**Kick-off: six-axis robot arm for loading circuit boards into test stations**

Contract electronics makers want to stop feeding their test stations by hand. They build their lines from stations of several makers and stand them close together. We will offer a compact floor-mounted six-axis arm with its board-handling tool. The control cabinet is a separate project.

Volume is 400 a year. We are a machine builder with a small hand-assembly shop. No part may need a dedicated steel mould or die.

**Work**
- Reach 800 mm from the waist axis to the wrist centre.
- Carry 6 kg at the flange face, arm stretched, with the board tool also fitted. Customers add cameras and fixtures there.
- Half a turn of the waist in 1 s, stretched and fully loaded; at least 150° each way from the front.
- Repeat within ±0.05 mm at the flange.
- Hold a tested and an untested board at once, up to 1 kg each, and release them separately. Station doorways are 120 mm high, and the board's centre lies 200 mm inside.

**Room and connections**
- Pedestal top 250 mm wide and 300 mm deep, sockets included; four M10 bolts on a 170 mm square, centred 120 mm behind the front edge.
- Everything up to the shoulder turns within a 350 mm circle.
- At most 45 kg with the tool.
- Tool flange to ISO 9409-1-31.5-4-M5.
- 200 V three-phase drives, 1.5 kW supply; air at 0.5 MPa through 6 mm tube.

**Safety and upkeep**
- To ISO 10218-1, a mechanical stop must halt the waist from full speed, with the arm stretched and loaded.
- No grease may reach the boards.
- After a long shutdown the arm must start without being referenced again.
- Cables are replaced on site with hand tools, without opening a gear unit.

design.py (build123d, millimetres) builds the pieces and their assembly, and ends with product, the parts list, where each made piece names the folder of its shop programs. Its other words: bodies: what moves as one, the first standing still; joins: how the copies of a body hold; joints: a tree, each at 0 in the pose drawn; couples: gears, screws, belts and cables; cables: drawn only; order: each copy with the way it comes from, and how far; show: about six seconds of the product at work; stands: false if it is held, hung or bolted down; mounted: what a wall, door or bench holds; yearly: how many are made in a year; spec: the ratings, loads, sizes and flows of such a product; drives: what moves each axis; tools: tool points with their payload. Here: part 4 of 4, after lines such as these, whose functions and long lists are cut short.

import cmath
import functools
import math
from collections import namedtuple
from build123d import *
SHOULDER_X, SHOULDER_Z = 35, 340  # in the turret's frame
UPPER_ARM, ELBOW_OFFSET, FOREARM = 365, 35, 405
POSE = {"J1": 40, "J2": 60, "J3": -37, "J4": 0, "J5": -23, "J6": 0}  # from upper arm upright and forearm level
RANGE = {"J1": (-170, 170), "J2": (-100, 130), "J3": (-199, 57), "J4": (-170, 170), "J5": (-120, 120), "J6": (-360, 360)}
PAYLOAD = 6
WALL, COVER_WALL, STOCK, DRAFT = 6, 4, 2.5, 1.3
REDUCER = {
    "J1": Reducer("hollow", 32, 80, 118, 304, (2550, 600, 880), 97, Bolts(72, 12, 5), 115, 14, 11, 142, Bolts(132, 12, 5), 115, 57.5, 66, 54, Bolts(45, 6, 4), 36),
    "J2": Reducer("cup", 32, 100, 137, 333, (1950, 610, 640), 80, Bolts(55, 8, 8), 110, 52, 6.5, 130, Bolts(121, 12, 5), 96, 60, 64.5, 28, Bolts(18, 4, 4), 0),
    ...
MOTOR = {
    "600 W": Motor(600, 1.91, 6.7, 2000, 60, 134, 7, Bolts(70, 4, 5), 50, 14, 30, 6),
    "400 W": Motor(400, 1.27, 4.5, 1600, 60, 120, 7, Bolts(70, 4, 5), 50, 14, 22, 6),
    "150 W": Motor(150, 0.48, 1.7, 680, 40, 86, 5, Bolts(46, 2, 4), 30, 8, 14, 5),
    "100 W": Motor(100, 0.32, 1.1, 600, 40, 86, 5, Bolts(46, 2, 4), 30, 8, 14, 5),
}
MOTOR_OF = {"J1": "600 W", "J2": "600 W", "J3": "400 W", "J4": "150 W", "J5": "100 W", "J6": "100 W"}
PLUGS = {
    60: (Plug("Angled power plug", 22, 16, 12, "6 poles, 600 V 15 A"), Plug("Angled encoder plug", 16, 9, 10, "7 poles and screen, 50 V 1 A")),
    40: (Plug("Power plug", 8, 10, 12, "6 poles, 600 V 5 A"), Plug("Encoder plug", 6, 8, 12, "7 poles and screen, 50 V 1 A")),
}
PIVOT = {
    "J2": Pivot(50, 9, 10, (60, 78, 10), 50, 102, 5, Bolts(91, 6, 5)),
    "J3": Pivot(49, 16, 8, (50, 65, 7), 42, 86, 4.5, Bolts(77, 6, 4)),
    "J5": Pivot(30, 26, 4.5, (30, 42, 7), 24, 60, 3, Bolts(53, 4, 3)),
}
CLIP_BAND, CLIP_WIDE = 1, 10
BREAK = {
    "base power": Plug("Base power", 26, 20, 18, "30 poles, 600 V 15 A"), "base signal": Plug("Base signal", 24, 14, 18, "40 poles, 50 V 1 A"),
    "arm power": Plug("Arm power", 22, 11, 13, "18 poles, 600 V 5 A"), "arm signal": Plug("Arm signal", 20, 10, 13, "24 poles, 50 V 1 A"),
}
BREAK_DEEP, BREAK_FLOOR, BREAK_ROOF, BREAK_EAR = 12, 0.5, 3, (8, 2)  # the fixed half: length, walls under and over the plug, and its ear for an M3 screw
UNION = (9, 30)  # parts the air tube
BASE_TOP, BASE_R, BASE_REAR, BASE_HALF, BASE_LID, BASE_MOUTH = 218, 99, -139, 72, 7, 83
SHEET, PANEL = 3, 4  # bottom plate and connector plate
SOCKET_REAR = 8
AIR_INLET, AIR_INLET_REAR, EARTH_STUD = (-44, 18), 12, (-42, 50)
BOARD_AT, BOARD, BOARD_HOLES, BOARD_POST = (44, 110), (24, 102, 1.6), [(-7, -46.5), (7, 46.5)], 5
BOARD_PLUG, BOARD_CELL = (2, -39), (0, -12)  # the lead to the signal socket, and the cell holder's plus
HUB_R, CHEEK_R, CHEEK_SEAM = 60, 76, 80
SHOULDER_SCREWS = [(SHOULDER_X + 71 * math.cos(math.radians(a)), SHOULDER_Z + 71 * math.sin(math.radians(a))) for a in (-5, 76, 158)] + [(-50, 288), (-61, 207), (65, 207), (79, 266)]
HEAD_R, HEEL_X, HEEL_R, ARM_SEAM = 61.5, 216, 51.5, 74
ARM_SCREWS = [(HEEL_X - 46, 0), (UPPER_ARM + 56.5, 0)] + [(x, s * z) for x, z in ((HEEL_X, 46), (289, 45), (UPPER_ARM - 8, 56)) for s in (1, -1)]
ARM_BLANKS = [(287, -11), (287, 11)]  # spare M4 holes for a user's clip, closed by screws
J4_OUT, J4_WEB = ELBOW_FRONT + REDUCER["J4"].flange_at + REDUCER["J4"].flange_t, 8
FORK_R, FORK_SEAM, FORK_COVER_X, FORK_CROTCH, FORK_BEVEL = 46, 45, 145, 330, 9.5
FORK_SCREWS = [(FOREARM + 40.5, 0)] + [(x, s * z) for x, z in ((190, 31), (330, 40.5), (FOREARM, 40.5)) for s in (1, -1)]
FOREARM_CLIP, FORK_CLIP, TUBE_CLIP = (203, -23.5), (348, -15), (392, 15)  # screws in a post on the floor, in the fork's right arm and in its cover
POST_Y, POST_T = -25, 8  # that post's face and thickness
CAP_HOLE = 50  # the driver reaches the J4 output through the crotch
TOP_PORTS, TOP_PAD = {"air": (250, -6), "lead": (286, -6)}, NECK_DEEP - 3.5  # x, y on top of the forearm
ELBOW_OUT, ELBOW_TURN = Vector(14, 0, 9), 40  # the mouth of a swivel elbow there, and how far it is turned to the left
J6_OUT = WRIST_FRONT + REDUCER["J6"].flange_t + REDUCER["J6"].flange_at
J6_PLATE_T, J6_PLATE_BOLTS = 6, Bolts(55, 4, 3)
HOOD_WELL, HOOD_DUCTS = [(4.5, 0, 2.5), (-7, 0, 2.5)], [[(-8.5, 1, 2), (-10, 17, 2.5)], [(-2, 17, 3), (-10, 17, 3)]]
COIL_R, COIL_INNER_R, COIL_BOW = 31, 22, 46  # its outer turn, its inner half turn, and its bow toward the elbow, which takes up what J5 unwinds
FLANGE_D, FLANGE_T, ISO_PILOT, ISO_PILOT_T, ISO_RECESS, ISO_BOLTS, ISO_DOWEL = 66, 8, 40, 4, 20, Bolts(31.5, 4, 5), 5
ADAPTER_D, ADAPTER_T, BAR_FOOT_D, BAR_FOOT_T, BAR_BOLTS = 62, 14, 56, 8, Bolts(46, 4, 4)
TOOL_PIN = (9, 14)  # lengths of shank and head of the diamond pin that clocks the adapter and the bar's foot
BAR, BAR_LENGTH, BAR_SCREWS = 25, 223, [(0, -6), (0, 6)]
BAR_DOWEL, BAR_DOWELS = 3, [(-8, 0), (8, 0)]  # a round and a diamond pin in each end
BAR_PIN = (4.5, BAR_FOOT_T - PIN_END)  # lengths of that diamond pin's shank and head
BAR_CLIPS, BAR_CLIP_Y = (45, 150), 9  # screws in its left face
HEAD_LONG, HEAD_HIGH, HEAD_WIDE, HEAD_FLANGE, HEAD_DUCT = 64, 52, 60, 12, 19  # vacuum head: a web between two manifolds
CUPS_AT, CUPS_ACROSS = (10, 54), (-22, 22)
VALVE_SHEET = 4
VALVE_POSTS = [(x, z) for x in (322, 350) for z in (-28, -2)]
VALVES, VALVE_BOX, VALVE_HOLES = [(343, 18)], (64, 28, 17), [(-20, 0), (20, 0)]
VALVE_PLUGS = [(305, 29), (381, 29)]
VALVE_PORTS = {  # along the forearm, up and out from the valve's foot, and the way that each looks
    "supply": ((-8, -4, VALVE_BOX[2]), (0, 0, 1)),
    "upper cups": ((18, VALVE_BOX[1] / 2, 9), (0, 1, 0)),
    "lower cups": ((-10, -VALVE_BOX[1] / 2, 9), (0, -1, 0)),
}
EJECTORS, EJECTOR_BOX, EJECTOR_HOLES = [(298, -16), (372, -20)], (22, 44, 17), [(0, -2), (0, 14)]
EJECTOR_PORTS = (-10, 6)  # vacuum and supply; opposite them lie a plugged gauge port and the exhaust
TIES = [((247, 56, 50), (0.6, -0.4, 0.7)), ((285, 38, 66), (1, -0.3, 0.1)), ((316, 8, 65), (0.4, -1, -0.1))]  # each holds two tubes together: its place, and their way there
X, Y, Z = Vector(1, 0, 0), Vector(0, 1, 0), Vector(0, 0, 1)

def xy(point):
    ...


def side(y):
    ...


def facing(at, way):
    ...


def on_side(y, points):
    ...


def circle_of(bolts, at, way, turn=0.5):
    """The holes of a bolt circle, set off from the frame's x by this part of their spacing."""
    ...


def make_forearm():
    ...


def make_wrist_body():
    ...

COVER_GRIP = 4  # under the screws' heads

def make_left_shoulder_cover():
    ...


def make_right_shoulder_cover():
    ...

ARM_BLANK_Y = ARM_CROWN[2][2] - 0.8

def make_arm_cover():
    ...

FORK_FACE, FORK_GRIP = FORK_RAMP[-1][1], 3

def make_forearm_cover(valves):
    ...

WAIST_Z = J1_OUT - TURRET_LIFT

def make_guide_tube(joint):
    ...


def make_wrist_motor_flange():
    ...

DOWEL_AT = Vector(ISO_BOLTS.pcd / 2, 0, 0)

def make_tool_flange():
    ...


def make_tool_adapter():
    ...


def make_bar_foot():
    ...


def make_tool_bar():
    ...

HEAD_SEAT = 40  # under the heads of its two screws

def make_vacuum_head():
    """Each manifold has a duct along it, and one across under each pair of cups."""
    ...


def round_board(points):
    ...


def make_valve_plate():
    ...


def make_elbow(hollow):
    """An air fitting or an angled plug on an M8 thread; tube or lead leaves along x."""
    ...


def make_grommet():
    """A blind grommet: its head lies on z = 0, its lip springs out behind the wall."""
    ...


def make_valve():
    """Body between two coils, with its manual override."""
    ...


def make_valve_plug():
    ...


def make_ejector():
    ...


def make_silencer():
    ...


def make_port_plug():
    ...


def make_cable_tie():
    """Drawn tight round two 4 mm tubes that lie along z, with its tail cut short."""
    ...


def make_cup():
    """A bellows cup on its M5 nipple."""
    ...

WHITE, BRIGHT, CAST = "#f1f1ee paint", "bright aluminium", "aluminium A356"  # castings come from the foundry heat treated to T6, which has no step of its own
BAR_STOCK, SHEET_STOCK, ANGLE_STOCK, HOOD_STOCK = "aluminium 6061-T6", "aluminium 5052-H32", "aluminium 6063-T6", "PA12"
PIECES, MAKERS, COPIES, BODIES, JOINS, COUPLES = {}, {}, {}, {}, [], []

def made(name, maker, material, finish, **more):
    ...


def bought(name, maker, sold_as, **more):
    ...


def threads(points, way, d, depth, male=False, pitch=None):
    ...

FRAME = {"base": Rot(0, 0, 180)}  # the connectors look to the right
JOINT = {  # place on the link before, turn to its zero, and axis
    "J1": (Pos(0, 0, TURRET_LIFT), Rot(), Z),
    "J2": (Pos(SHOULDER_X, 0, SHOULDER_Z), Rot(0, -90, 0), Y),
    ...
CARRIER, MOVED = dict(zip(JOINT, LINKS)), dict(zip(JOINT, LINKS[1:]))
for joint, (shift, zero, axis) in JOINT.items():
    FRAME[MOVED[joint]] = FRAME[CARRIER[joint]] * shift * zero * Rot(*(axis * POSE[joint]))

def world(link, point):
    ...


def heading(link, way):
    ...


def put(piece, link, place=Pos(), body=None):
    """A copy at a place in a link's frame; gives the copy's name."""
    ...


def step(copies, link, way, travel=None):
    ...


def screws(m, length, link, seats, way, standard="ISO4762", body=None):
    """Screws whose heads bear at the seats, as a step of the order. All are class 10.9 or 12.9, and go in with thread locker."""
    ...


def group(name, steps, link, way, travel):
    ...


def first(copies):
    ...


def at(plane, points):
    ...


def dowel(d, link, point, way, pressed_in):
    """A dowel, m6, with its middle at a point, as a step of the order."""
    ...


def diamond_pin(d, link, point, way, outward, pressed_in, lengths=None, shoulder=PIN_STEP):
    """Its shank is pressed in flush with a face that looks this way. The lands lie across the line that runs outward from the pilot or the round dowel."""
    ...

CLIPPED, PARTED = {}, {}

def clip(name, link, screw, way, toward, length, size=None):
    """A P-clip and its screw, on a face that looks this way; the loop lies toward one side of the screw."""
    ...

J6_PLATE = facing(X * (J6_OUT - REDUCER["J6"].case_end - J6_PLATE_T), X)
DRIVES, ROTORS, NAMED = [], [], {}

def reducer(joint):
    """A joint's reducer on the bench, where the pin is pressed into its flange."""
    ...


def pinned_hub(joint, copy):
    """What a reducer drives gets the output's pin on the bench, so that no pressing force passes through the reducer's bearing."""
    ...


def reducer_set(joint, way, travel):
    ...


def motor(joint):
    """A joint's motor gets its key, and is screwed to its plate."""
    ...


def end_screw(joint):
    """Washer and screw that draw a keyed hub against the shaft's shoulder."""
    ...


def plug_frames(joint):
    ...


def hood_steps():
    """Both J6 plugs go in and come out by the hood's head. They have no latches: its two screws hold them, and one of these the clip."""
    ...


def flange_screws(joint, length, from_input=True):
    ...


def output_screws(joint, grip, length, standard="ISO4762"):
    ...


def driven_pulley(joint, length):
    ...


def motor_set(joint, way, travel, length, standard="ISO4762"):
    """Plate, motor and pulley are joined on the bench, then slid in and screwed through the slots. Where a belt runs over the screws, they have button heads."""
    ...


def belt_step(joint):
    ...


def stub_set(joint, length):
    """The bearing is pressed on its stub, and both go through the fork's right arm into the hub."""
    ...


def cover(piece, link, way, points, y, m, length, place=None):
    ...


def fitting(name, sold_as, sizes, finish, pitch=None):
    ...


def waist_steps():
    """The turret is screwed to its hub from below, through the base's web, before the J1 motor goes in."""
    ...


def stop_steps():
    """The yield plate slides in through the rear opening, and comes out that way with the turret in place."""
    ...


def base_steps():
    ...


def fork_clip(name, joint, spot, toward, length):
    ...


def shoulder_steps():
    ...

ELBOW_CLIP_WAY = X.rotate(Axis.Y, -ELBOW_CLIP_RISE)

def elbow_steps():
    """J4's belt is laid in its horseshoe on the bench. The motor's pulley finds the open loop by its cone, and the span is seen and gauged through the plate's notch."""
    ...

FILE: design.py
def forearm_steps():
    link, unit, pivot = "forearm", REDUCER["J6"], PIVOT["J5"]
    steps = [step(put(made("J4 guide tube", functools.partial(make_guide_tube, "J4"), "acetal (POM)", "white plastic"), link, facing(X * J4_OUT, X)), link, X, 80)]
    steps += [*group("J4 hub", pinned_hub("J4", put(made("Forearm", make_forearm, CAST, WHITE), link)), link, X, 40), output_screws("J4", J4_WEB, 14)]
    grommet = put(bought("Blind grommet", make_grommet, f"blind grommet {CAP_HOLE} for a {WALL} mm wall", material="rubber EPDM", finish="white rubber"), link, facing(X * FORK_CROTCH, X))
    JOINS.append([grommet, "Forearm-1", "snap"])
    steps += [step(grommet, link, X, 140)]
    steps += group("J5 hub", pinned_hub("J5", put(made("Wrist body", make_wrist_body, CAST, "#0b93b0 paint"), "wrist")), link, X, 110)
    steps += [*reducer_set("J5", Y, 40), flange_screws("J5", 10), output_screws("J5", pivot.web - 0.12, 10, "ISO10642")]
    steps += [*stub_set("J5", 8), *motor_set("J5", Y, 120, 12), *driven_pulley("J5", 8), belt_step("J5")]
    steps += [*clip("forearm", link, on_side(POST_Y, [FOREARM_CLIP])[0], -Y, Z, 10), *fork_clip("fork", "J5", FORK_CLIP, -Z, 8)]
    flange = put(made("Wrist motor flange", make_wrist_motor_flange, BAR_STOCK, BRIGHT), "wrist", J6_PLATE)
    seats = at(J6_PLATE, circle_of(J6_PLATE_BOLTS, Z * (J6_PLATE_BOLTS.m + 0.2), Z, 0))
    bench = [*reducer("J6"), step(flange, "wrist", -X), screws(3, 8, "wrist", seats, -X), *motor("J6"), *end_screw("J6")]
    return steps + [*group("J6 drive", bench, "wrist", X, 110), flange_screws("J6", 14, False), *hood_steps()]


FLANGE_FRAME = facing(X * J6_OUT, X)
ADAPTER_FRAME = FLANGE_FRAME.offset(FLANGE_T)
FOOT_FRAME = ADAPTER_FRAME.offset(ADAPTER_T)
BAR_FRAME = FOOT_FRAME.offset(BAR_FOOT_T)
HEAD_FRAME = BAR_FRAME.offset(BAR_LENGTH)
SMALL_FITTING = (5, 4, 8, 12, 2.5)


def small_fitting():
    return fitting("Push-in fitting", "push-in fitting M5, 4 mm tube", SMALL_FITTING, "nickel")


def port_plug():
    return bought("Port plug", make_port_plug, "brass port plug M5 with its gasket", material="brass", finish="brass", threads=threads([Vector()], Z, 5, 4, True))


def tool_steps():
    link = "flange"
    flange = put(made("Tool flange", make_tool_flange, "stainless steel 303", "bright steel"), link, FLANGE_FRAME)
    bench = [*pinned_hub("J6", flange), diamond_pin(ISO_DOWEL, link, ADAPTER_FRAME.from_local_coords(DOWEL_AT + Z * ISO_PILOT_T), X, ADAPTER_FRAME.x_dir, flange, TOOL_PIN)]
    steps = [*group("J6 hub", bench, link, X, 40), output_screws("J6", FLANGE_T - 3.5, 8)]
    steps += [step(put(made("Tool adapter", make_tool_adapter, BAR_STOCK, BRIGHT), link, ADAPTER_FRAME), link, X), screws(5, 12, link, at(ADAPTER_FRAME, circle_of(ISO_BOLTS, Z * (ADAPTER_T - ISO_BOLTS.m - 0.5), Z)), X)]
    bar = put(made("Tool bar", make_tool_bar, BAR_STOCK, BRIGHT), link, BAR_FRAME)
    bench = [first(bar)]
    for frame, way in ((BAR_FRAME, -X), (HEAD_FRAME, X)):
        locating, clocking = at(frame, BAR_DOWELS)
        bench += [dowel(BAR_DOWEL, link, locating, way, bar), diamond_pin(BAR_DOWEL, link, clocking, way, clocking - locating, bar, BAR_PIN)]
    bench += [step(put(made("Bar foot", make_bar_foot, BAR_STOCK, BRIGHT), link, FOOT_FRAME), link, -X), screws(5, 20, link, at(FOOT_FRAME.offset(0.15), BAR_SCREWS), -X, "ISO10642")]
    steps += [*group("bar", bench, link, X, 30), screws(4, 14, link, at(BAR_FRAME, circle_of(BAR_BOLTS, (0, 0, 0), Z, 0)), X)]
    for z in BAR_CLIPS:
        steps += clip(f"bar {z}", link, BAR_FRAME.from_local_coords((BAR / 2, BAR_CLIP_Y, z)), Y, -Z, 6, "tubes")
    cup = bought("Vacuum cup", make_cup, "bellows vacuum cup 20 with M5 nipple, static-dissipative", material="silicone", finish="black rubber", grams=6, threads=threads([Vector()], Z, 5, 4, True))
    bench = [first(put(made("Vacuum head", make_vacuum_head, BAR_STOCK, BRIGHT), link, HEAD_FRAME)), step([put(small_fitting(), link, facing(p, -X)) for p in at(HEAD_FRAME, [Y * HEAD_DUCT, -Y * HEAD_DUCT])], link, -X)]
    bench += [step([put(port_plug(), link, facing(p, -Y)) for p in at(HEAD_FRAME, [(-HEAD_WIDE / 2, s * HEAD_DUCT, z) for s in (1, -1) for z in CUPS_AT])], link, -Y)]
    bench += [step([put(cup, link, facing(HEAD_FRAME.origin + Vector(x, y) + way * HEAD_HIGH / 2, way)) for x in CUPS_AT for y in CUPS_ACROSS], link, way) for way in (Z, -Z)]
    return steps + [*group("head", bench, link, X, 30), screws(5, 50, link, at(HEAD_FRAME.offset(HEAD_SEAT), BAR_SCREWS), X)]


def cover_steps():
    steps, arm = [], made("Arm cover", make_arm_cover, CAST, WHITE)
    for way, name, maker in ((Y, "Left", make_left_shoulder_cover), (-Y, "Right", make_right_shoulder_cover)):
        steps += cover(made(f"{name} shoulder cover", maker, CAST, WHITE), "turret", way, SHOULDER_SCREWS, CHEEK_SEAM + COVER_GRIP, 4, 10, Pos())
        steps += [*cover(arm, "upper arm", way, ARM_SCREWS, ARM_SEAM + COVER_GRIP, 4, 10), screws(4, 5, "upper arm", on_side(way.Y * ARM_BLANK_Y, ARM_BLANKS), way)]
        steps += cover(made(f"{name} forearm cover", functools.partial(make_forearm_cover, way.Y > 0), CAST, WHITE), "forearm", way, FORK_SCREWS, FORK_SEAM + FORK_GRIP, 3, 8)
    return steps + clip("tubes", "forearm", on_side(-FORK_FACE, [TUBE_CLIP])[0], -Y, -X, 5)


def ejector_port(k, way, high):
    x, z = EJECTORS[k]
    return Vector(x, FORK_FACE + VALVE_SHEET + EJECTOR_BOX[2] / 2, z + high) + way * EJECTOR_BOX[0] / 2


def top_port(name):
    return Pos(*TOP_PORTS[name], TOP_PAD) * Rot(0, 0, ELBOW_TURN)


def tied(k, side=0):
    """The frame of a cable tie, or of the tube on one side in it."""
    spot, way = map(Vector, TIES[k])
    across = Z.cross(way).normalized()
    return Plane(spot + across * 2 * side, x_dir=across, z_dir=way)


def valve_steps():
    link, top = "forearm", FORK_FACE + VALVE_SHEET
    stand = lambda x, z: Plane((x, top, z), x_dir=-X, z_dir=Y)
    steps = [step(put(made("Valve plate", make_valve_plate, SHEET_STOCK, BRIGHT), link, side(top)), link, Y), screws(3, 8, link, on_side(top, VALVE_POSTS), Y)]
    valve = bought("Solenoid valve", make_valve, "dual 3/2 solenoid valve, two coils, 4 mm push-in ports, 24 V 1 W, 0.7 MPa, with lamp plugs", material="aluminium", finish="grey steel", grams=70)
    plug = bought("Valve plug", make_valve_plug, PIECES[valve]["bought"], material="PC", finish="#e2b4b4 plastic", grams=3)
    ports = [t for way in (X, -X) for t in threads([way * EJECTOR_BOX[0] / 2 + Vector(0, v, EJECTOR_BOX[2] / 2) for v in EJECTOR_PORTS], way, 5, 4.5)]
    ejector = bought("Vacuum ejector", make_ejector, "vacuum ejector, nozzle 0.7, M5 ports", material="aluminium", finish="#d9d6cf paint", grams=38, threads=ports)
    steps += [step([put(valve, link, stand(*VALVES[0])), *[put(plug, link, stand(x, z)) for x, z in VALVE_PLUGS]], link, Y)]
    steps += [step([put(ejector, link, stand(x, z)) for x, z in EJECTORS], link, Y)]
    steps += [screws(3, 20, link, [Vector(x + u, top + VALVE_BOX[2], z + v) for places, holes in ((VALVES, VALVE_HOLES), (EJECTORS, EJECTOR_HOLES)) for x, z in places for u, v in holes], Y)]
    silencer = bought("Silencer", make_silencer, "sintered brass silencer M5", material="brass", finish="brass", threads=threads([Vector()], Z, 5, 4, True))
    steps += [step([put(small_fitting(), link, facing(ejector_port(k, -X, high), -X)) for k in (0, 1) for high in EJECTOR_PORTS], link, -X, 6)]
    steps += [step([put(piece, link, facing(ejector_port(k, X, high), X)) for k in (0, 1) for piece, high in zip((port_plug(), silencer), EJECTOR_PORTS)], link, X, 6)]
    stem = dict(material="brass", finish="nickel", threads=threads([Vector()], Z, 8, 6, True))
    outlets = {
        "air": bought("Air outlet", functools.partial(make_elbow, True), "bulkhead swivel elbow M8, push-in at both ends, 4 mm tube", **stem),
        "lead": bought("Valve lead connector", functools.partial(make_elbow, False), "M8 panel socket with angled plug, 4 pins, 30 V 3 A", **stem),
    }
    tie = bought("Tube tie", make_cable_tie, "black nylon cable tie, 2.5 wide", material="PA6", finish="black plastic")
    return steps + [step([put(piece, link, top_port(name)) for name, piece in outlets.items()], link, Z), {"put": [put(tie, link, tied(k)) for k in range(len(TIES))], "in_place": "tied"}]


ORDER = [*waist_steps(), *stop_steps(), *base_steps(), *shoulder_steps(), *elbow_steps(), *forearm_steps(), *cover_steps(), *tool_steps(), *valve_steps()]


# ================================================================ harness
# A loose, greased bundle of fluoropolymer-insulated robot cables, rated for a twist of 360 degrees a metre each way.
# It is clipped on every link, so that each joint has a run of its own, and no plug lies in a run:
#   J1 480 for 170 degrees each way, J2 340 for 115, J3 365 for 128, J4 480 for 170, and at J5 a flat coil of 330, which only bends
# To change the belt of J1 or J4, the connectors before it are parted and the clips between are opened; the belt then slides off along the bundle.
Lead = namedtuple("Lead", "joint d colour")
P2, P3, P4, P5, P6 = [Lead(f"J{k}", d, "orange") for k, d in enumerate((7, 6.5, 5, 5, 5), 2)]  # motor, brake and earth
E2, E3, E4, E5, E6 = [Lead(f"J{k}", 4, "purple") for k in range(2, 7)]  # encoders
AIR, COILS = Lead("tool", 4, "blue"), Lead("tool", 4, "grey")
POWER, SIGNAL = 0, 1
SOCKET_X = BASE_REAR - PANEL + SOCKET_REAR
CABLES = []


def cable(d, finish, stations):
    """Stations: a link, a point on it, and the cable's way there."""
    CABLES.append({"d": d, "finish": f"{finish} rubber", "through": [[link, list(world(link, Vector(p))), list(heading(link, Vector(way).normalized()))] for link, p, way in stations]})


def plug_end(joint, row):
    frame, square = plug_frames(joint)[row], MOTOR[MOTOR_OF[joint]].square
    plug = PLUGS[square][row]
    if square == 60:
        return CARRIER[joint], frame.from_local_coords((-plug.long / 2, 0, plug.high / 2)), frame.x_dir
    return CARRIER[joint], frame.from_local_coords(Z * plug.high), -frame.z_dir


def packed(*ring, core=()):
    """The places of leads that lie close in a ring, round a core of others."""
    if len(ring) < 3:
        return flat(*ring)
    r = sum(sorted(lead.d for lead in ring)[-2:]) / 2 + 0.01
    while True:
        steps = [2 * math.asin(math.sqrt(a.d * b.d / (2 * r - a.d) / (2 * r - b.d))) for a, b in zip(ring, ring[1:] + ring[:1])]
        if sum(steps) <= 2 * math.pi:
            break
        r += 0.02
    places = {lead: cmath.rect(r - lead.d / 2, sum(steps[:k])) for k, lead in enumerate(ring)}
    middle = sum(p / abs(p) * (r - lead.d) for lead, p in places.items()) / len(ring)
    return places | {lead: middle + p for lead, p in packed(*core).items()}


def flat(*row):
    """The places of leads that lie side by side."""
    sizes = [lead.d for lead in row]
    return {lead: complex(sum(sizes[:k]) + (lead.d - sum(sizes)) / 2) for k, lead in enumerate(row)}


def leg(link, places, turned, way_in, points, way_out=None):
    """The stations of each lead in a bundle whose middle runs through points. It starts turned so many degrees, and doesn't twist."""
    spots = [Vector(p) for p in points]
    ways = [Vector(way_in), *[(b - a) / (b - a).length ** 2 + (c - b) / (c - b).length ** 2 for a, b, c in zip(spots, spots[1:], spots[2:])], Vector(way_out or way_in)]
    ways = [way.normalized() for way in ways]
    across, stations = ways[0].cross(Z if abs(ways[0].Z) < 0.9 else X).normalized(), {lead: [] for lead in places}
    for spot, last, way in zip(spots, ways[:1] + ways, ways):
        across -= (last + way) * across.dot(way) / (1 + last.dot(way))
        for lead, place in places.items():
            u, v = xy(place * cmath.rect(1, math.radians(turned)))
            stations[lead].append((link, spot + across * u + way.cross(across) * v, way))
    return stations


def clipped(name, way):
    """The two ends of a clip's loop."""
    return [CLIPPED[name] + way * s * CLIP_WIDE / 2 for s in (-1, 1)]


def before(name):
    return PARTED[name].origin - X * BREAK_DEEP


def behind(name):
    return PARTED[name].origin + X * BREAK[name].high


def plugged(power, encoder):
    return {power: [plug_end(power.joint, POWER)], encoder: [plug_end(encoder.joint, SIGNAL)]}


WAIST_BUNDLE = packed(P2, P4, P5, P6, AIR, E6, E5, COILS, E4, E3, E2, core=(P3,))
SHOULDER_BUNDLE = {lead: place for lead, place in WAIST_BUNDLE.items() if lead.joint != "J2"}
ELBOW_BUNDLE = packed(P4, P6, P5, AIR, E5, E6, E4, core=(COILS,))
WRIST_BUNDLE = packed(COILS, P6, P5, AIR, E5, E6)
COIL_Y = CLIPPED["wrist"].Y
HARNESS = {
    "from the sockets to the base's connectors": [
        leg("base", packed(P3, P4, P6, P2, P5), 350, X, [(SOCKET_X, -46, 148), (-109, -45, 124), (-120, -46, 86), (-123, -47, 77), before("base power")], X),
        leg("base", packed(E6, E2, E3, COILS, E4, E5), 60, X, [(SOCKET_X, 45, 192), (-109, 49, 150), (-111, 51, 90), (-117, 51, 58), before("base signal")], X),
    ],
    "through J1 and J2 to the upper arm's connectors": [
        # Power and air lie on the base's right and the signals on its left; they curl round to meet under the guide tube.
        leg("base", flat(AIR), 0, X, [(BASE_REAR - PANEL + AIR_INLET_REAR, *AIR_INLET), (-110, -44, 18), (-61, -45, 28)], (1, -0.2, 0.6)),
        leg("base", packed(P2, P3, P4, P5, P6), 170, X, [behind("base power")]),
        leg("base", packed(P2, P3, P4, P5, P6, AIR), 180, X, [*clipped("base power", X), (-18, -55, 36), (43, -58, 39), (73, -17, 22), (18, 5, 14)], (-1, -0.3, 0.3)),
        leg("base", packed(E5, E4, E3, E2, COILS, E6), 250, X, [behind("base signal"), *clipped("base signal", X), (-16, 61, 38), (38, 78, 33), (56, 66, 29), (46, 34, 13)], (-1, -0.8, -0.2)),
        leg("base", WAIST_BUNDLE, 60, Z, [(0, 0, 45)]),
        leg("turret", WAIST_BUNDLE, 70, Z, [(0, 0, WAIST_Z + 4), (0, -1, 114), (10, -25, 189), (33, -72, 245), *clipped("turret", Z)], Z),
        leg("turret", flat(P2), 0, (-1, 0.3, 0.4), [(1, -82, 346), (-25, -74, 343), (-32, -71, 301)], (0.4, -0.2, -1)),
        leg("turret", flat(E2), 0, -X, [(-1, -78, 324)]),
        plugged(P2, E2),
        leg("turret", SHOULDER_BUNDLE, 60, Z, [(37, -81, 309), (SHOULDER_X, -54, SHOULDER_Z)], Y),
        leg("upper arm", SHOULDER_BUNDLE, 130, (1, 0.2, 0), [(38, -17, -4), (86, -14, -3)], X),
        # The leads pass the J3 motor side by side, power above it and signals below.
        leg("upper arm", flat(P5, P6, P4, P3, AIR), 20, (1, -0.2, 0.4), [(133, -15, 8), (214, -62, 35)], (1, -0.8, -0.3)),
        leg("upper arm", flat(COILS, E5, E3, E4, E6), 350, (1, 0, -0.5), [(131, -23, -12), (209, -56, -36)], (1, -0.8, 0.2)),
        leg("upper arm", packed(P3, P4, P6, P5), 0, X, clipped("heel power", X)),
        leg("upper arm", packed(E5, COILS, E4, E6, E3), 100, X, clipped("heel signal", X)),
        leg("upper arm", flat(P3), 0, (0.4, -0.3, -1), [(277, -80, 11), (274, -82, -12), (249, -76, -21)], (-1, 0.3, 0.2)),
        leg("upper arm", flat(E3), 0, Z, [(276, -77, -8), (244, -69, 16)], -X),
        plugged(P3, E3),
        leg("upper arm", packed(P5, P4, P6), 310, X, [before("arm power")]),
        leg("upper arm", packed(E4, E6, E5, COILS), 230, X, [before("arm signal")]),
        leg("upper arm", flat(AIR), 0, (1, 0.2, -0.7), [(234, -75, 16), (259, -68, 3), CLIPPED["union"] - X * UNION[1] / 2], X),
    ],

    "through J3, J4 and J5": [
        # Power and signals each lie in a bow over the J3 stub, and then make a loose turn together in the elbow's hub.
        leg("upper arm", flat(AIR), 0, X, [CLIPPED["union"] + X * UNION[1] / 2, (342, -72, 24)], (0.8, -0.2, 1)),
        leg("upper arm", packed(P4, P5, P6), 230, X, [behind("arm power"), *clipped("head power", X)]),
        leg("upper arm", packed(P6, P4, P5, AIR), 90, (1, 0.1, 0.2), [(367, -69, 44), (387, -69, 42), (411, -76, 9), (379, -76, -9)], (-1, 0.5, 0.2)),
        leg("upper arm", packed(E6, E4, COILS, E5), 140, X, [behind("arm signal"), *clipped("head signal", X), (378, -70, -43), (393, -68, -41), (411, -67, -4), (380, -73, 8)], (-1, 0.3, -0.1)),
        leg("upper arm", ELBOW_BUNDLE, 20, Y, [(UPPER_ARM, -54, 0)]),
        leg("elbow", ELBOW_BUNDLE, 340, (0.9, 1, -0.8), [(24, -18, 0), (26, -4, -25), (4, -2, -37), (-34, -6, -12), *clipped("elbow", ELBOW_CLIP_WAY)], ELBOW_CLIP_WAY),
        # A loop lets the J4 motor be plugged outside the housing.
        leg("elbow", flat(P4), 0, (1, -0.6, -0.6), [(44, -24, 30), (47, -39, -15), (13, -25, -18), (4, -19, 7)], Z),
        leg("elbow", flat(E4), 0, (1, -0.5, -0.8), [(42, -16, 32), (55, -29, -2), (14, -27, -30), (-6, -19, 11)], (0.1, 0, 1)),
        plugged(P4, E4),
        # J4's run goes through the guide tube, and makes one long turn in the forearm.
        leg("elbow", WRIST_BUNDLE, 250, (1, 0.2, 0.3), [(18, -5, 30), (50, 0, ELBOW_OFFSET)], X),
        leg("forearm", WRIST_BUNDLE, 200, X, [(J4_OUT + J4_WEB, 0, 0), (201, 12, -32), (238, 30, -30), (247, 38, 3), (225, 30, 28), (160, 11, 26), (152, -8, 9), (180, -30, -11), *clipped("forearm", X)], X),
        plugged(P5, E5),
        leg("forearm", flat(AIR), 0, Z, [(*TOP_PORTS["air"], TOP_PAD - 6)]),
        leg("forearm", flat(COILS), 0, (1, 0.9, 0.8), [(259, -29, 5), (*TOP_PORTS["lead"], TOP_PAD - 6)], Z),
        # A coil of one and a half turns round the hood winds and unwinds with J5.
        leg("forearm", flat(E6, P6), 170, (1, -0.2, -0.1), [(284, -42, -23), *clipped("fork", X), (FOREARM, COIL_Y, -COIL_R), (FOREARM + COIL_R, COIL_Y, 0), (FOREARM, COIL_Y, COIL_R), (FOREARM - COIL_BOW, COIL_Y, 0)], -Z),
        leg("wrist", flat(P6, E6), 310, X, [(0, COIL_Y, -COIL_INNER_R), (COIL_INNER_R, COIL_Y, 0), *clipped("wrist", -X), CLIPPED["wrist"] + X * HOOD_DUCTS[1][1][0]], -X),
    ],
}
for legs in HARNESS.values():
    for lead in dict.fromkeys(lead for stations in legs for lead in stations):
        cable(lead.d, lead.colour, [station for stations in legs for station in stations.get(lead, [])])
cable(7, "orange", [("base", (SOCKET_X, -39, 163), X), ("base", (-97, -55, 153), (1, -0.3, 0)), ("base", (-63, -39, 170), (0.2, 1, 0.8)), ("base", (-80, -16, 193), (-1, 0.5, 0.2)), plug_end("J1", POWER)])
cable(4, "purple", [("base", (SOCKET_X, 34, 196), X), ("base", (-95, 34, 195), X), ("base", (-73, 39, 194), X), ("base", (-59, 25, 194), -Y), ("base", (-73, 11, 194), -X), plug_end("J1", SIGNAL)])
cable(2.5, "green", [("base", (SOCKET_X, -37, 136), X), ("base", (-125, -35, 125), -Z), ("base", (-133, -40, 84), (-0.2, 0, -1)), ("base", (BASE_REAR + 1.5, EARTH_STUD[0], EARTH_STUD[1] + 4.5), (-0.2, 0, -1))])
# The backup lead is long enough for the hatch to come away with the board.
cable(2, "red", [("base", (BASE_REAR - PANEL + BOARD_POST + BOARD[2], *round_board([BOARD_PLUG])[0]), X), ("base", (-126, 44, 56), -Z), ("base", (-118, 42, 46), (1, -0.3, 0)), ("base", (-110, 39, 62), Z), ("base", (-114, 36, 165), Z), ("base", (SOCKET_X, 37, 184), -X)])


# ================================================================ tubes and leads on the forearm
def loop(start, points, end):
    """A free run on the forearm through points and cable ties, from one station to another."""
    spots = [p.origin if isinstance(p, Plane) else Vector(p) for p in (start[1], *points, end[1])]
    return [start, *[("forearm", b, p.z_dir if isinstance(p, Plane) else (b - a).normalized() + (c - b).normalized()) for p, a, b, c in zip(points, spots, spots[1:], spots[2:])], end]


def outlet(name):
    return "forearm", (top_port(name) * Pos(ELBOW_OUT)).position, X.rotate(Axis.Z, ELBOW_TURN)


def ejector_tube(k, port, way):
    return "forearm", ejector_port(k, -X, EJECTOR_PORTS[port]) - X * SMALL_FITTING[3], way


def valve_port(name):
    (u, v, w), (_, up, out) = VALVE_PORTS[name]
    return "forearm", (VALVES[0][0] + u, FORK_FACE + VALVE_SHEET + w, VALVES[0][1] + v), (0, -out, -up)


def vacuum_tube(k, points):
    """From an ejector over the forearm to the clip on its right cover, in a free loop beside the wrist for J5 and J6, then along the bar."""
    s = 1 - 2 * k
    y = 2 * s
    way = loop(ejector_tube(k, 0, -X), [*points, tied(2, s), (322 + y, -32, 54), (342, -56 + y, 49), (371 + y, -65, 38 + y)], ("forearm", CLIPPED["tubes"] + X * y, -Z))
    way += [("forearm", (396, -92, -34 + y), (0.7, -1, -0.7)), ("wrist", (45, -150, -42 + y), (1, -0.2, 0)), ("wrist", (112, -110, -40 + y), (0.4, 1, 0)), ("flange", (117 - y, -2, -32), (0.3, 1, 0.4))]
    way += [("flange", CLIPPED[f"bar {z}"] + Z * y, X) for z in BAR_CLIPS]
    return way + [("flange", (302, 13, s * 16), (1, -0.5, 0.3 * s)), ("flange", HEAD_FRAME.origin - X * SMALL_FITTING[3] + Z * s * HEAD_DUCT, X)]


VALVE_Y = FORK_FACE + VALVE_SHEET + VALVE_BOX[2]
cable(4, "black", loop(outlet("air"), [(300, 24, 71), (358, 38, 67), (395, 56, 58), (424, 70, 36), (424, 82, 4), (392, 94, -15), (358, 102, -10), (338, 101, 6)], valve_port("supply")))
cable(4, "black", loop(ejector_tube(0, 1, -X), [(251, 74, -2), (240, 71, 20), tied(0, 1), tied(1, 1), (335, 44, 63), (357, 64, 52)], valve_port("upper cups")))
cable(4, "black", [ejector_tube(1, 1, -X), valve_port("lower cups")])
cable(4, "black", vacuum_tube(0, [(246, 72, -17), (234, 67, 12), tied(0, -1), tied(1, -1)]))
cable(4, "black", vacuum_tube(1, [(327, 87, -27), (308, 96, -2), (284, 81, 30), (276, 58, 56), (286, 29, 62)]))
for (x, z), run in zip(VALVE_PLUGS, ([(326, 22, 62), (330, 46, 58), (312, 64, 51)], [(338, 32, 60), (374, 58, 55)])):
    cable(2.5, "black", loop(outlet("lead"), run, ("forearm", (x, VALVE_Y - 9, z + 6.5), -Z)))


AXES = [{"name": joint, "type": "hinge", "on": CARRIER[joint], "moves": MOVED[joint], "at": list(FRAME[MOVED[joint]].position), "axis": list(heading(MOVED[joint], axis)), "range": [end - POSE[joint] for end in RANGE[joint]]} for joint, (_, _, axis) in JOINT.items()]

FLOWS = [{"of": "air", "bar": 0.8, "bore": 2, "in": list(world("flange", HEAD_FRAME.from_local_coords((x, s * (HEAD_HIGH / 2 + 3), z)))), "out": list(world("flange", HEAD_FRAME.from_local_coords((0, s * HEAD_DUCT, -10))))} for s in (1, -1) for x, z in zip(CUPS_ACROSS, CUPS_AT)]


def copies(piece):
    shape = MAKERS[piece]()
    return [place * shape for place in COPIES[piece]]


if __name__ == "__main__":
    assembly = Compound(children=[
        *copies("Base"),  # Base
        *copies("J1 reducer housing"),  # J1 reducer housing
        *copies("J1 flexspline"),  # J1 flexspline
        *copies("J1 wave generator"),  # J1 wave generator
        *copies("Small-head diamond pin 5x11"),  # Small-head diamond pin 5x11
        *copies("J1 guide tube"),  # J1 guide tube
        *copies("Waist hub"),  # Waist hub
        *copies("Shouldered diamond pin 6x12"),  # Shouldered diamond pin 6x12
        *copies("Dowel pin 5x12"),  # Dowel pin 5x12
        *copies("Turret"),  # Turret
        *copies("J1 motor plate"),  # J1 motor plate
        *copies("Servo motor 600 W"),  # Servo motor 600 W
        *copies("Servo rotor 600 W"),  # Servo rotor 600 W
        *copies("Key 5x16"),  # Key 5x16
        *copies("Motor pulley 5M 32"),  # Motor pulley 5M 32
        *copies("End washer 20"),  # End washer 20
        *copies("Angled power plug"),  # Angled power plug
        *copies("Angled encoder plug"),  # Angled encoder plug
        *copies("Slot washer M5"),  # Slot washer M5
        *copies("J1 pulley"),  # J1 pulley
        *copies("J1 belt"),  # J1 belt
        *copies("Connector plate"),  # Connector plate
        *copies("Power socket"),  # Power socket
        *copies("Signal socket"),  # Signal socket
        *copies("Air inlet"),  # Air inlet
        *copies("Air inlet nut"),  # Air inlet nut
        *copies("Earth lock washer"),  # Earth lock washer
        *copies("Earth lug"),  # Earth lug
        *copies("Earth stud"),  # Earth stud
        *copies("Earth nut"),  # Earth nut
        *copies("Earth washer"),  # Earth washer
        *copies("Battery hatch"),  # Battery hatch
        *copies("Board spacer"),  # Board spacer
        *copies("Backup board"),  # Backup board
        *copies("Base power socket"),  # Base power socket
        *copies("Base power plug"),  # Base power plug
        *copies("P-clip 15"),  # P-clip 15
        *copies("Base signal socket"),  # Base signal socket
        *copies("Base signal plug"),  # Base signal plug
        *copies("P-clip 11"),  # P-clip 11
        *copies("Bottom plate"),  # Bottom plate
        *copies("J1 yield plate"),  # J1 yield plate
        *copies("Stop slot cover"),  # Stop slot cover
        *copies("J1 stop"),  # J1 stop
        *copies("Upper arm"),  # Upper arm
        *copies("J2 O-ring"),  # J2 O-ring
        *copies("J2 reducer housing"),  # J2 reducer housing
        *copies("J2 flexspline"),  # J2 flexspline
        *copies("J2 wave generator"),  # J2 wave generator
        *copies("J2 bearing stub"),  # J2 bearing stub
        *copies("J2 bearing inner ring"),  # J2 bearing inner ring
        *copies("J2 bearing outer ring"),  # J2 bearing outer ring
        *copies("J2 motor plate"),  # J2 motor plate
        *copies("Motor pulley 5M 22"),  # Motor pulley 5M 22
        *copies("J2 pulley"),  # J2 pulley
        *copies("J2 belt"),  # J2 belt
        *copies("P-clip 20"),  # P-clip 20
        *copies("Elbow housing"),  # Elbow housing
        *copies("J3 O-ring"),  # J3 O-ring
        *copies("J3 reducer housing"),  # J3 reducer housing
        *copies("J3 flexspline"),  # J3 flexspline
        *copies("J3 wave generator"),  # J3 wave generator
        *copies("Shouldered diamond pin 5x10"),  # Shouldered diamond pin 5x10
        *copies("Small-head diamond pin 4x10"),  # Small-head diamond pin 4x10
        *copies("J3 bearing stub"),  # J3 bearing stub
        *copies("J3 bearing inner ring"),  # J3 bearing inner ring
        *copies("J3 bearing outer ring"),  # J3 bearing outer ring
        *copies("J3 motor plate"),  # J3 motor plate
        *copies("Servo motor 400 W"),  # Servo motor 400 W
        *copies("Servo rotor 400 W"),  # Servo rotor 400 W
        *copies("Motor pulley 5M 26"),  # Motor pulley 5M 26
        *copies("Slot washer M4"),  # Slot washer M4
        *copies("J3 pulley"),  # J3 pulley
        *copies("J3 belt"),  # J3 belt
        *copies("Arm power socket"),  # Arm power socket
        *copies("Arm power plug"),  # Arm power plug
        *copies("Arm signal socket"),  # Arm signal socket
        *copies("Arm signal plug"),  # Arm signal plug
        *copies("P-clip 12"),  # P-clip 12
        *copies("P-clip 10"),  # P-clip 10
        *copies("P-clip 9"),  # P-clip 9
        *copies("Air union"),  # Air union
        *copies("J4 reducer housing"),  # J4 reducer housing
        *copies("J4 flexspline"),  # J4 flexspline
        *copies("J4 wave generator"),  # J4 wave generator
        *copies("Shouldered diamond pin 4x8"),  # Shouldered diamond pin 4x8
        *copies("Diamond pin 3x8"),  # Diamond pin 3x8
        *copies("J4 pulley"),  # J4 pulley
        *copies("J4 motor seat"),  # J4 motor seat
        *copies("J4 motor plate"),  # J4 motor plate
        *copies("Servo motor 150 W"),  # Servo motor 150 W
        *copies("Servo rotor 150 W"),  # Servo rotor 150 W
        *copies("Key 3x8"),  # Key 3x8
        *copies("Motor pulley 3M 28"),  # Motor pulley 3M 28
        *copies("End washer 12"),  # End washer 12
        *copies("Power plug"),  # Power plug
        *copies("Encoder plug"),  # Encoder plug
        *copies("Slot washer M3"),  # Slot washer M3
        *copies("J4 belt"),  # J4 belt
        *copies("Clip angle"),  # Clip angle
        *copies("P-clip 14"),  # P-clip 14
        *copies("Elbow cover"),  # Elbow cover
        *copies("J4 guide tube"),  # J4 guide tube
        *copies("Forearm"),  # Forearm
        *copies("Blind grommet"),  # Blind grommet
        *copies("Wrist body"),  # Wrist body
        *copies("J5 reducer housing"),  # J5 reducer housing
        *copies("J5 flexspline"),  # J5 flexspline
        *copies("J5 wave generator"),  # J5 wave generator
        *copies("Small-head diamond pin 3x6.5"),  # Small-head diamond pin 3x6.5
        *copies("J5 bearing stub"),  # J5 bearing stub
        *copies("J5 bearing inner ring"),  # J5 bearing inner ring
        *copies("J5 bearing outer ring"),  # J5 bearing outer ring
        *copies("J5 motor plate"),  # J5 motor plate
        *copies("Servo motor 100 W"),  # Servo motor 100 W
        *copies("Servo rotor 100 W"),  # Servo rotor 100 W
        *copies("Motor pulley 3M 24"),  # Motor pulley 3M 24
        *copies("J5 pulley"),  # J5 pulley
        *copies("J5 belt"),  # J5 belt
        *copies("P-clip 8"),  # P-clip 8
        *copies("Wrist motor flange"),  # Wrist motor flange
        *copies("J6 reducer housing"),  # J6 reducer housing
        *copies("J6 flexspline"),  # J6 flexspline
        *copies("J6 wave generator"),  # J6 wave generator
        *copies("J6 plug hood"),  # J6 plug hood
        *copies("Power plug insert"),  # Power plug insert
        *copies("Encoder plug insert"),  # Encoder plug insert
        *copies("Left shoulder cover"),  # Left shoulder cover
        *copies("Arm cover"),  # Arm cover
        *copies("Left forearm cover"),  # Left forearm cover
        *copies("Right shoulder cover"),  # Right shoulder cover
        *copies("Right forearm cover"),  # Right forearm cover
        *copies("Tool flange"),  # Tool flange
        *copies("Shouldered diamond pin 6x23"),  # Shouldered diamond pin 6x23
        *copies("Tool adapter"),  # Tool adapter
        *copies("Tool bar"),  # Tool bar
        *copies("Dowel pin 3x8"),  # Dowel pin 3x8
        *copies("Shouldered diamond pin 4x12"),  # Shouldered diamond pin 4x12
        *copies("Bar foot"),  # Bar foot
        *copies("Vacuum head"),  # Vacuum head
        *copies("Push-in fitting"),  # Push-in fitting
        *copies("Port plug"),  # Port plug
        *copies("Vacuum cup"),  # Vacuum cup
        *copies("Valve plate"),  # Valve plate
        *copies("Solenoid valve"),  # Solenoid valve
        *copies("Valve plug"),  # Valve plug
        *copies("Vacuum ejector"),  # Vacuum ejector
        *copies("Silencer"),  # Silencer
        *copies("Air outlet"),  # Air outlet
        *copies("Valve lead connector"),  # Valve lead connector
        *copies("Tube tie"),  # Tube tie
        *copies("Button screw M4x12"),  # Button screw M4x12
        *copies("Button screw M4x16"),  # Button screw M4x16
        *copies("Button screw M5x16"),  # Button screw M5x16
        *copies("Cap screw M2.5x12"),  # Cap screw M2.5x12
        *copies("Cap screw M3x5"),  # Cap screw M3x5
        *copies("Cap screw M3x6"),  # Cap screw M3x6
        *copies("Cap screw M3x8"),  # Cap screw M3x8
        *copies("Cap screw M3x10"),  # Cap screw M3x10
        *copies("Cap screw M3x14"),  # Cap screw M3x14
        *copies("Cap screw M3x16"),  # Cap screw M3x16
        *copies("Cap screw M3x20"),  # Cap screw M3x20
        *copies("Cap screw M3x30"),  # Cap screw M3x30
        *copies("Cap screw M4x5"),  # Cap screw M4x5
        *copies("Cap screw M4x6"),  # Cap screw M4x6
        *copies("Cap screw M4x8"),  # Cap screw M4x8
        *copies("Cap screw M4x10"),  # Cap screw M4x10
        *copies("Cap screw M4x12"),  # Cap screw M4x12
        *copies("Cap screw M4x14"),  # Cap screw M4x14
        *copies("Cap screw M4x16"),  # Cap screw M4x16
        *copies("Cap screw M5x12"),  # Cap screw M5x12
        *copies("Cap screw M5x14"),  # Cap screw M5x14
        *copies("Cap screw M5x16"),  # Cap screw M5x16
        *copies("Cap screw M5x20"),  # Cap screw M5x20
        *copies("Cap screw M5x50"),  # Cap screw M5x50
        *copies("Cap screw M6x16"),  # Cap screw M6x16
        *copies("Cap screw M8x20"),  # Cap screw M8x20
        *copies("Cap screw M8x30"),  # Cap screw M8x30
        *copies("Countersunk screw M3x8"),  # Countersunk screw M3x8
        *copies("Countersunk screw M3x10"),  # Countersunk screw M3x10
        *copies("Countersunk screw M4x10"),  # Countersunk screw M4x10
        *copies("Countersunk screw M5x16"),  # Countersunk screw M5x16
        *copies("Countersunk screw M5x20"),  # Countersunk screw M5x20
    ])

product = {
    "name": "Six-axis arm, 800 mm reach, 6 kg, with a bar tool",
    "yearly": 400,
    "pieces": PIECES,
    "bodies": BODIES,
    "joins": JOINS,
    # Over the base's box, with J1 beyond 120 either way, the controller keeps J2 under 126.
    # While a valve is on, it holds J1 to 240 degrees/s and 17 rad/s2.
    "joints": AXES + ROTORS,
    "couples": COUPLES,
    "drives": DRIVES,
    "tools": [{"on": "Tool flange-1", "at": list(world("flange", X * (J6_OUT + FLANGE_T + ISO_PILOT_T))), "payload_kg": PAYLOAD}],
    # Rails, all from the controller's cabinet through the two sockets, where the stop button opens the drives' contactors:
    #   200 V three-phase from six servo drives: J1, J2 4.3 A (15 A peak), J3 2.7 A (10 A), J4 1.2 A (4.5 A), J5, J6 0.9 A (3.2 A)
    #   24 V 2 A from the drives' brake outputs, 0.3 A a brake; motor, brake and earth share one orange cable a joint
    #   its phase and earth cores are 0.75 mm2 for J1 and J2 (7 across), 0.5 mm2 for J3 (6.5) and 0.25 mm2 for the wrist's (5)
    #   the power socket's 37 pins of 22 A take one core each: 18 phases, 12 brake cores, 6 motor earths and the frame's earth
    #   5 V 0.6 A from the drives' encoder inputs, by one purple shielded cable a joint; each encoder also reports its motor's thermal protector
    #   the signal socket's 41 pins take 24 encoder cores, 6 screens and 3 valve cores
    #   3.6 V from the backup board's cell, by the red lead and its six branches into the encoder cables
    #   24 V 0.1 A from two controller outputs, by the grey lead to the valve's coils
    # Each link up to the wrist is earthed through the case and earth core of the motor that it carries, and the flange with its tool only through J6's bearing. The base has the green lead under the earth stud's head, and takes a fixed earth wire on the stud's outer end.
    # The in-line connectors carry every core and screen that goes on: 30 power and 38 signal poles in the base, 18 and 24 in the upper arm.
    # Air at 0.5 MPa runs in the blue tube to the valve, whose two halves each feed one ejector and one side's cups.
    "cables": CABLES,
    "order": ORDER,
    "stands": False,
    "mounted": ["Base-1"],
    "show": [
        {"move": {"J2": -32, "J3": 46, "J5": -14}, "seconds": 1},
        {"move": {"J1": -60, "J2": -70, "J3": 80, "J4": 40, "J5": -30, "J6": 90}, "seconds": 1.2},
        {"move": {"J1": -175, "J2": -30, "J3": 45, "J4": 0, "J5": -15, "J6": 0}, "seconds": 1.4},
        {"move": {"J2": -2, "J3": 2, "J5": 0}, "seconds": 0.8},
        {"move": {"J1": -90, "J2": -55, "J3": 55, "J4": -60, "J5": 60, "J6": -90}, "seconds": 1.2},
        {"move": {"J1": 0, "J2": 0, "J3": 0, "J4": 0, "J5": 0, "J6": 0}, "seconds": 1.2},
    ],
    "spec": {"grams": 40000, "volts": 200, "watts": 1500, "flows": FLOWS},
}
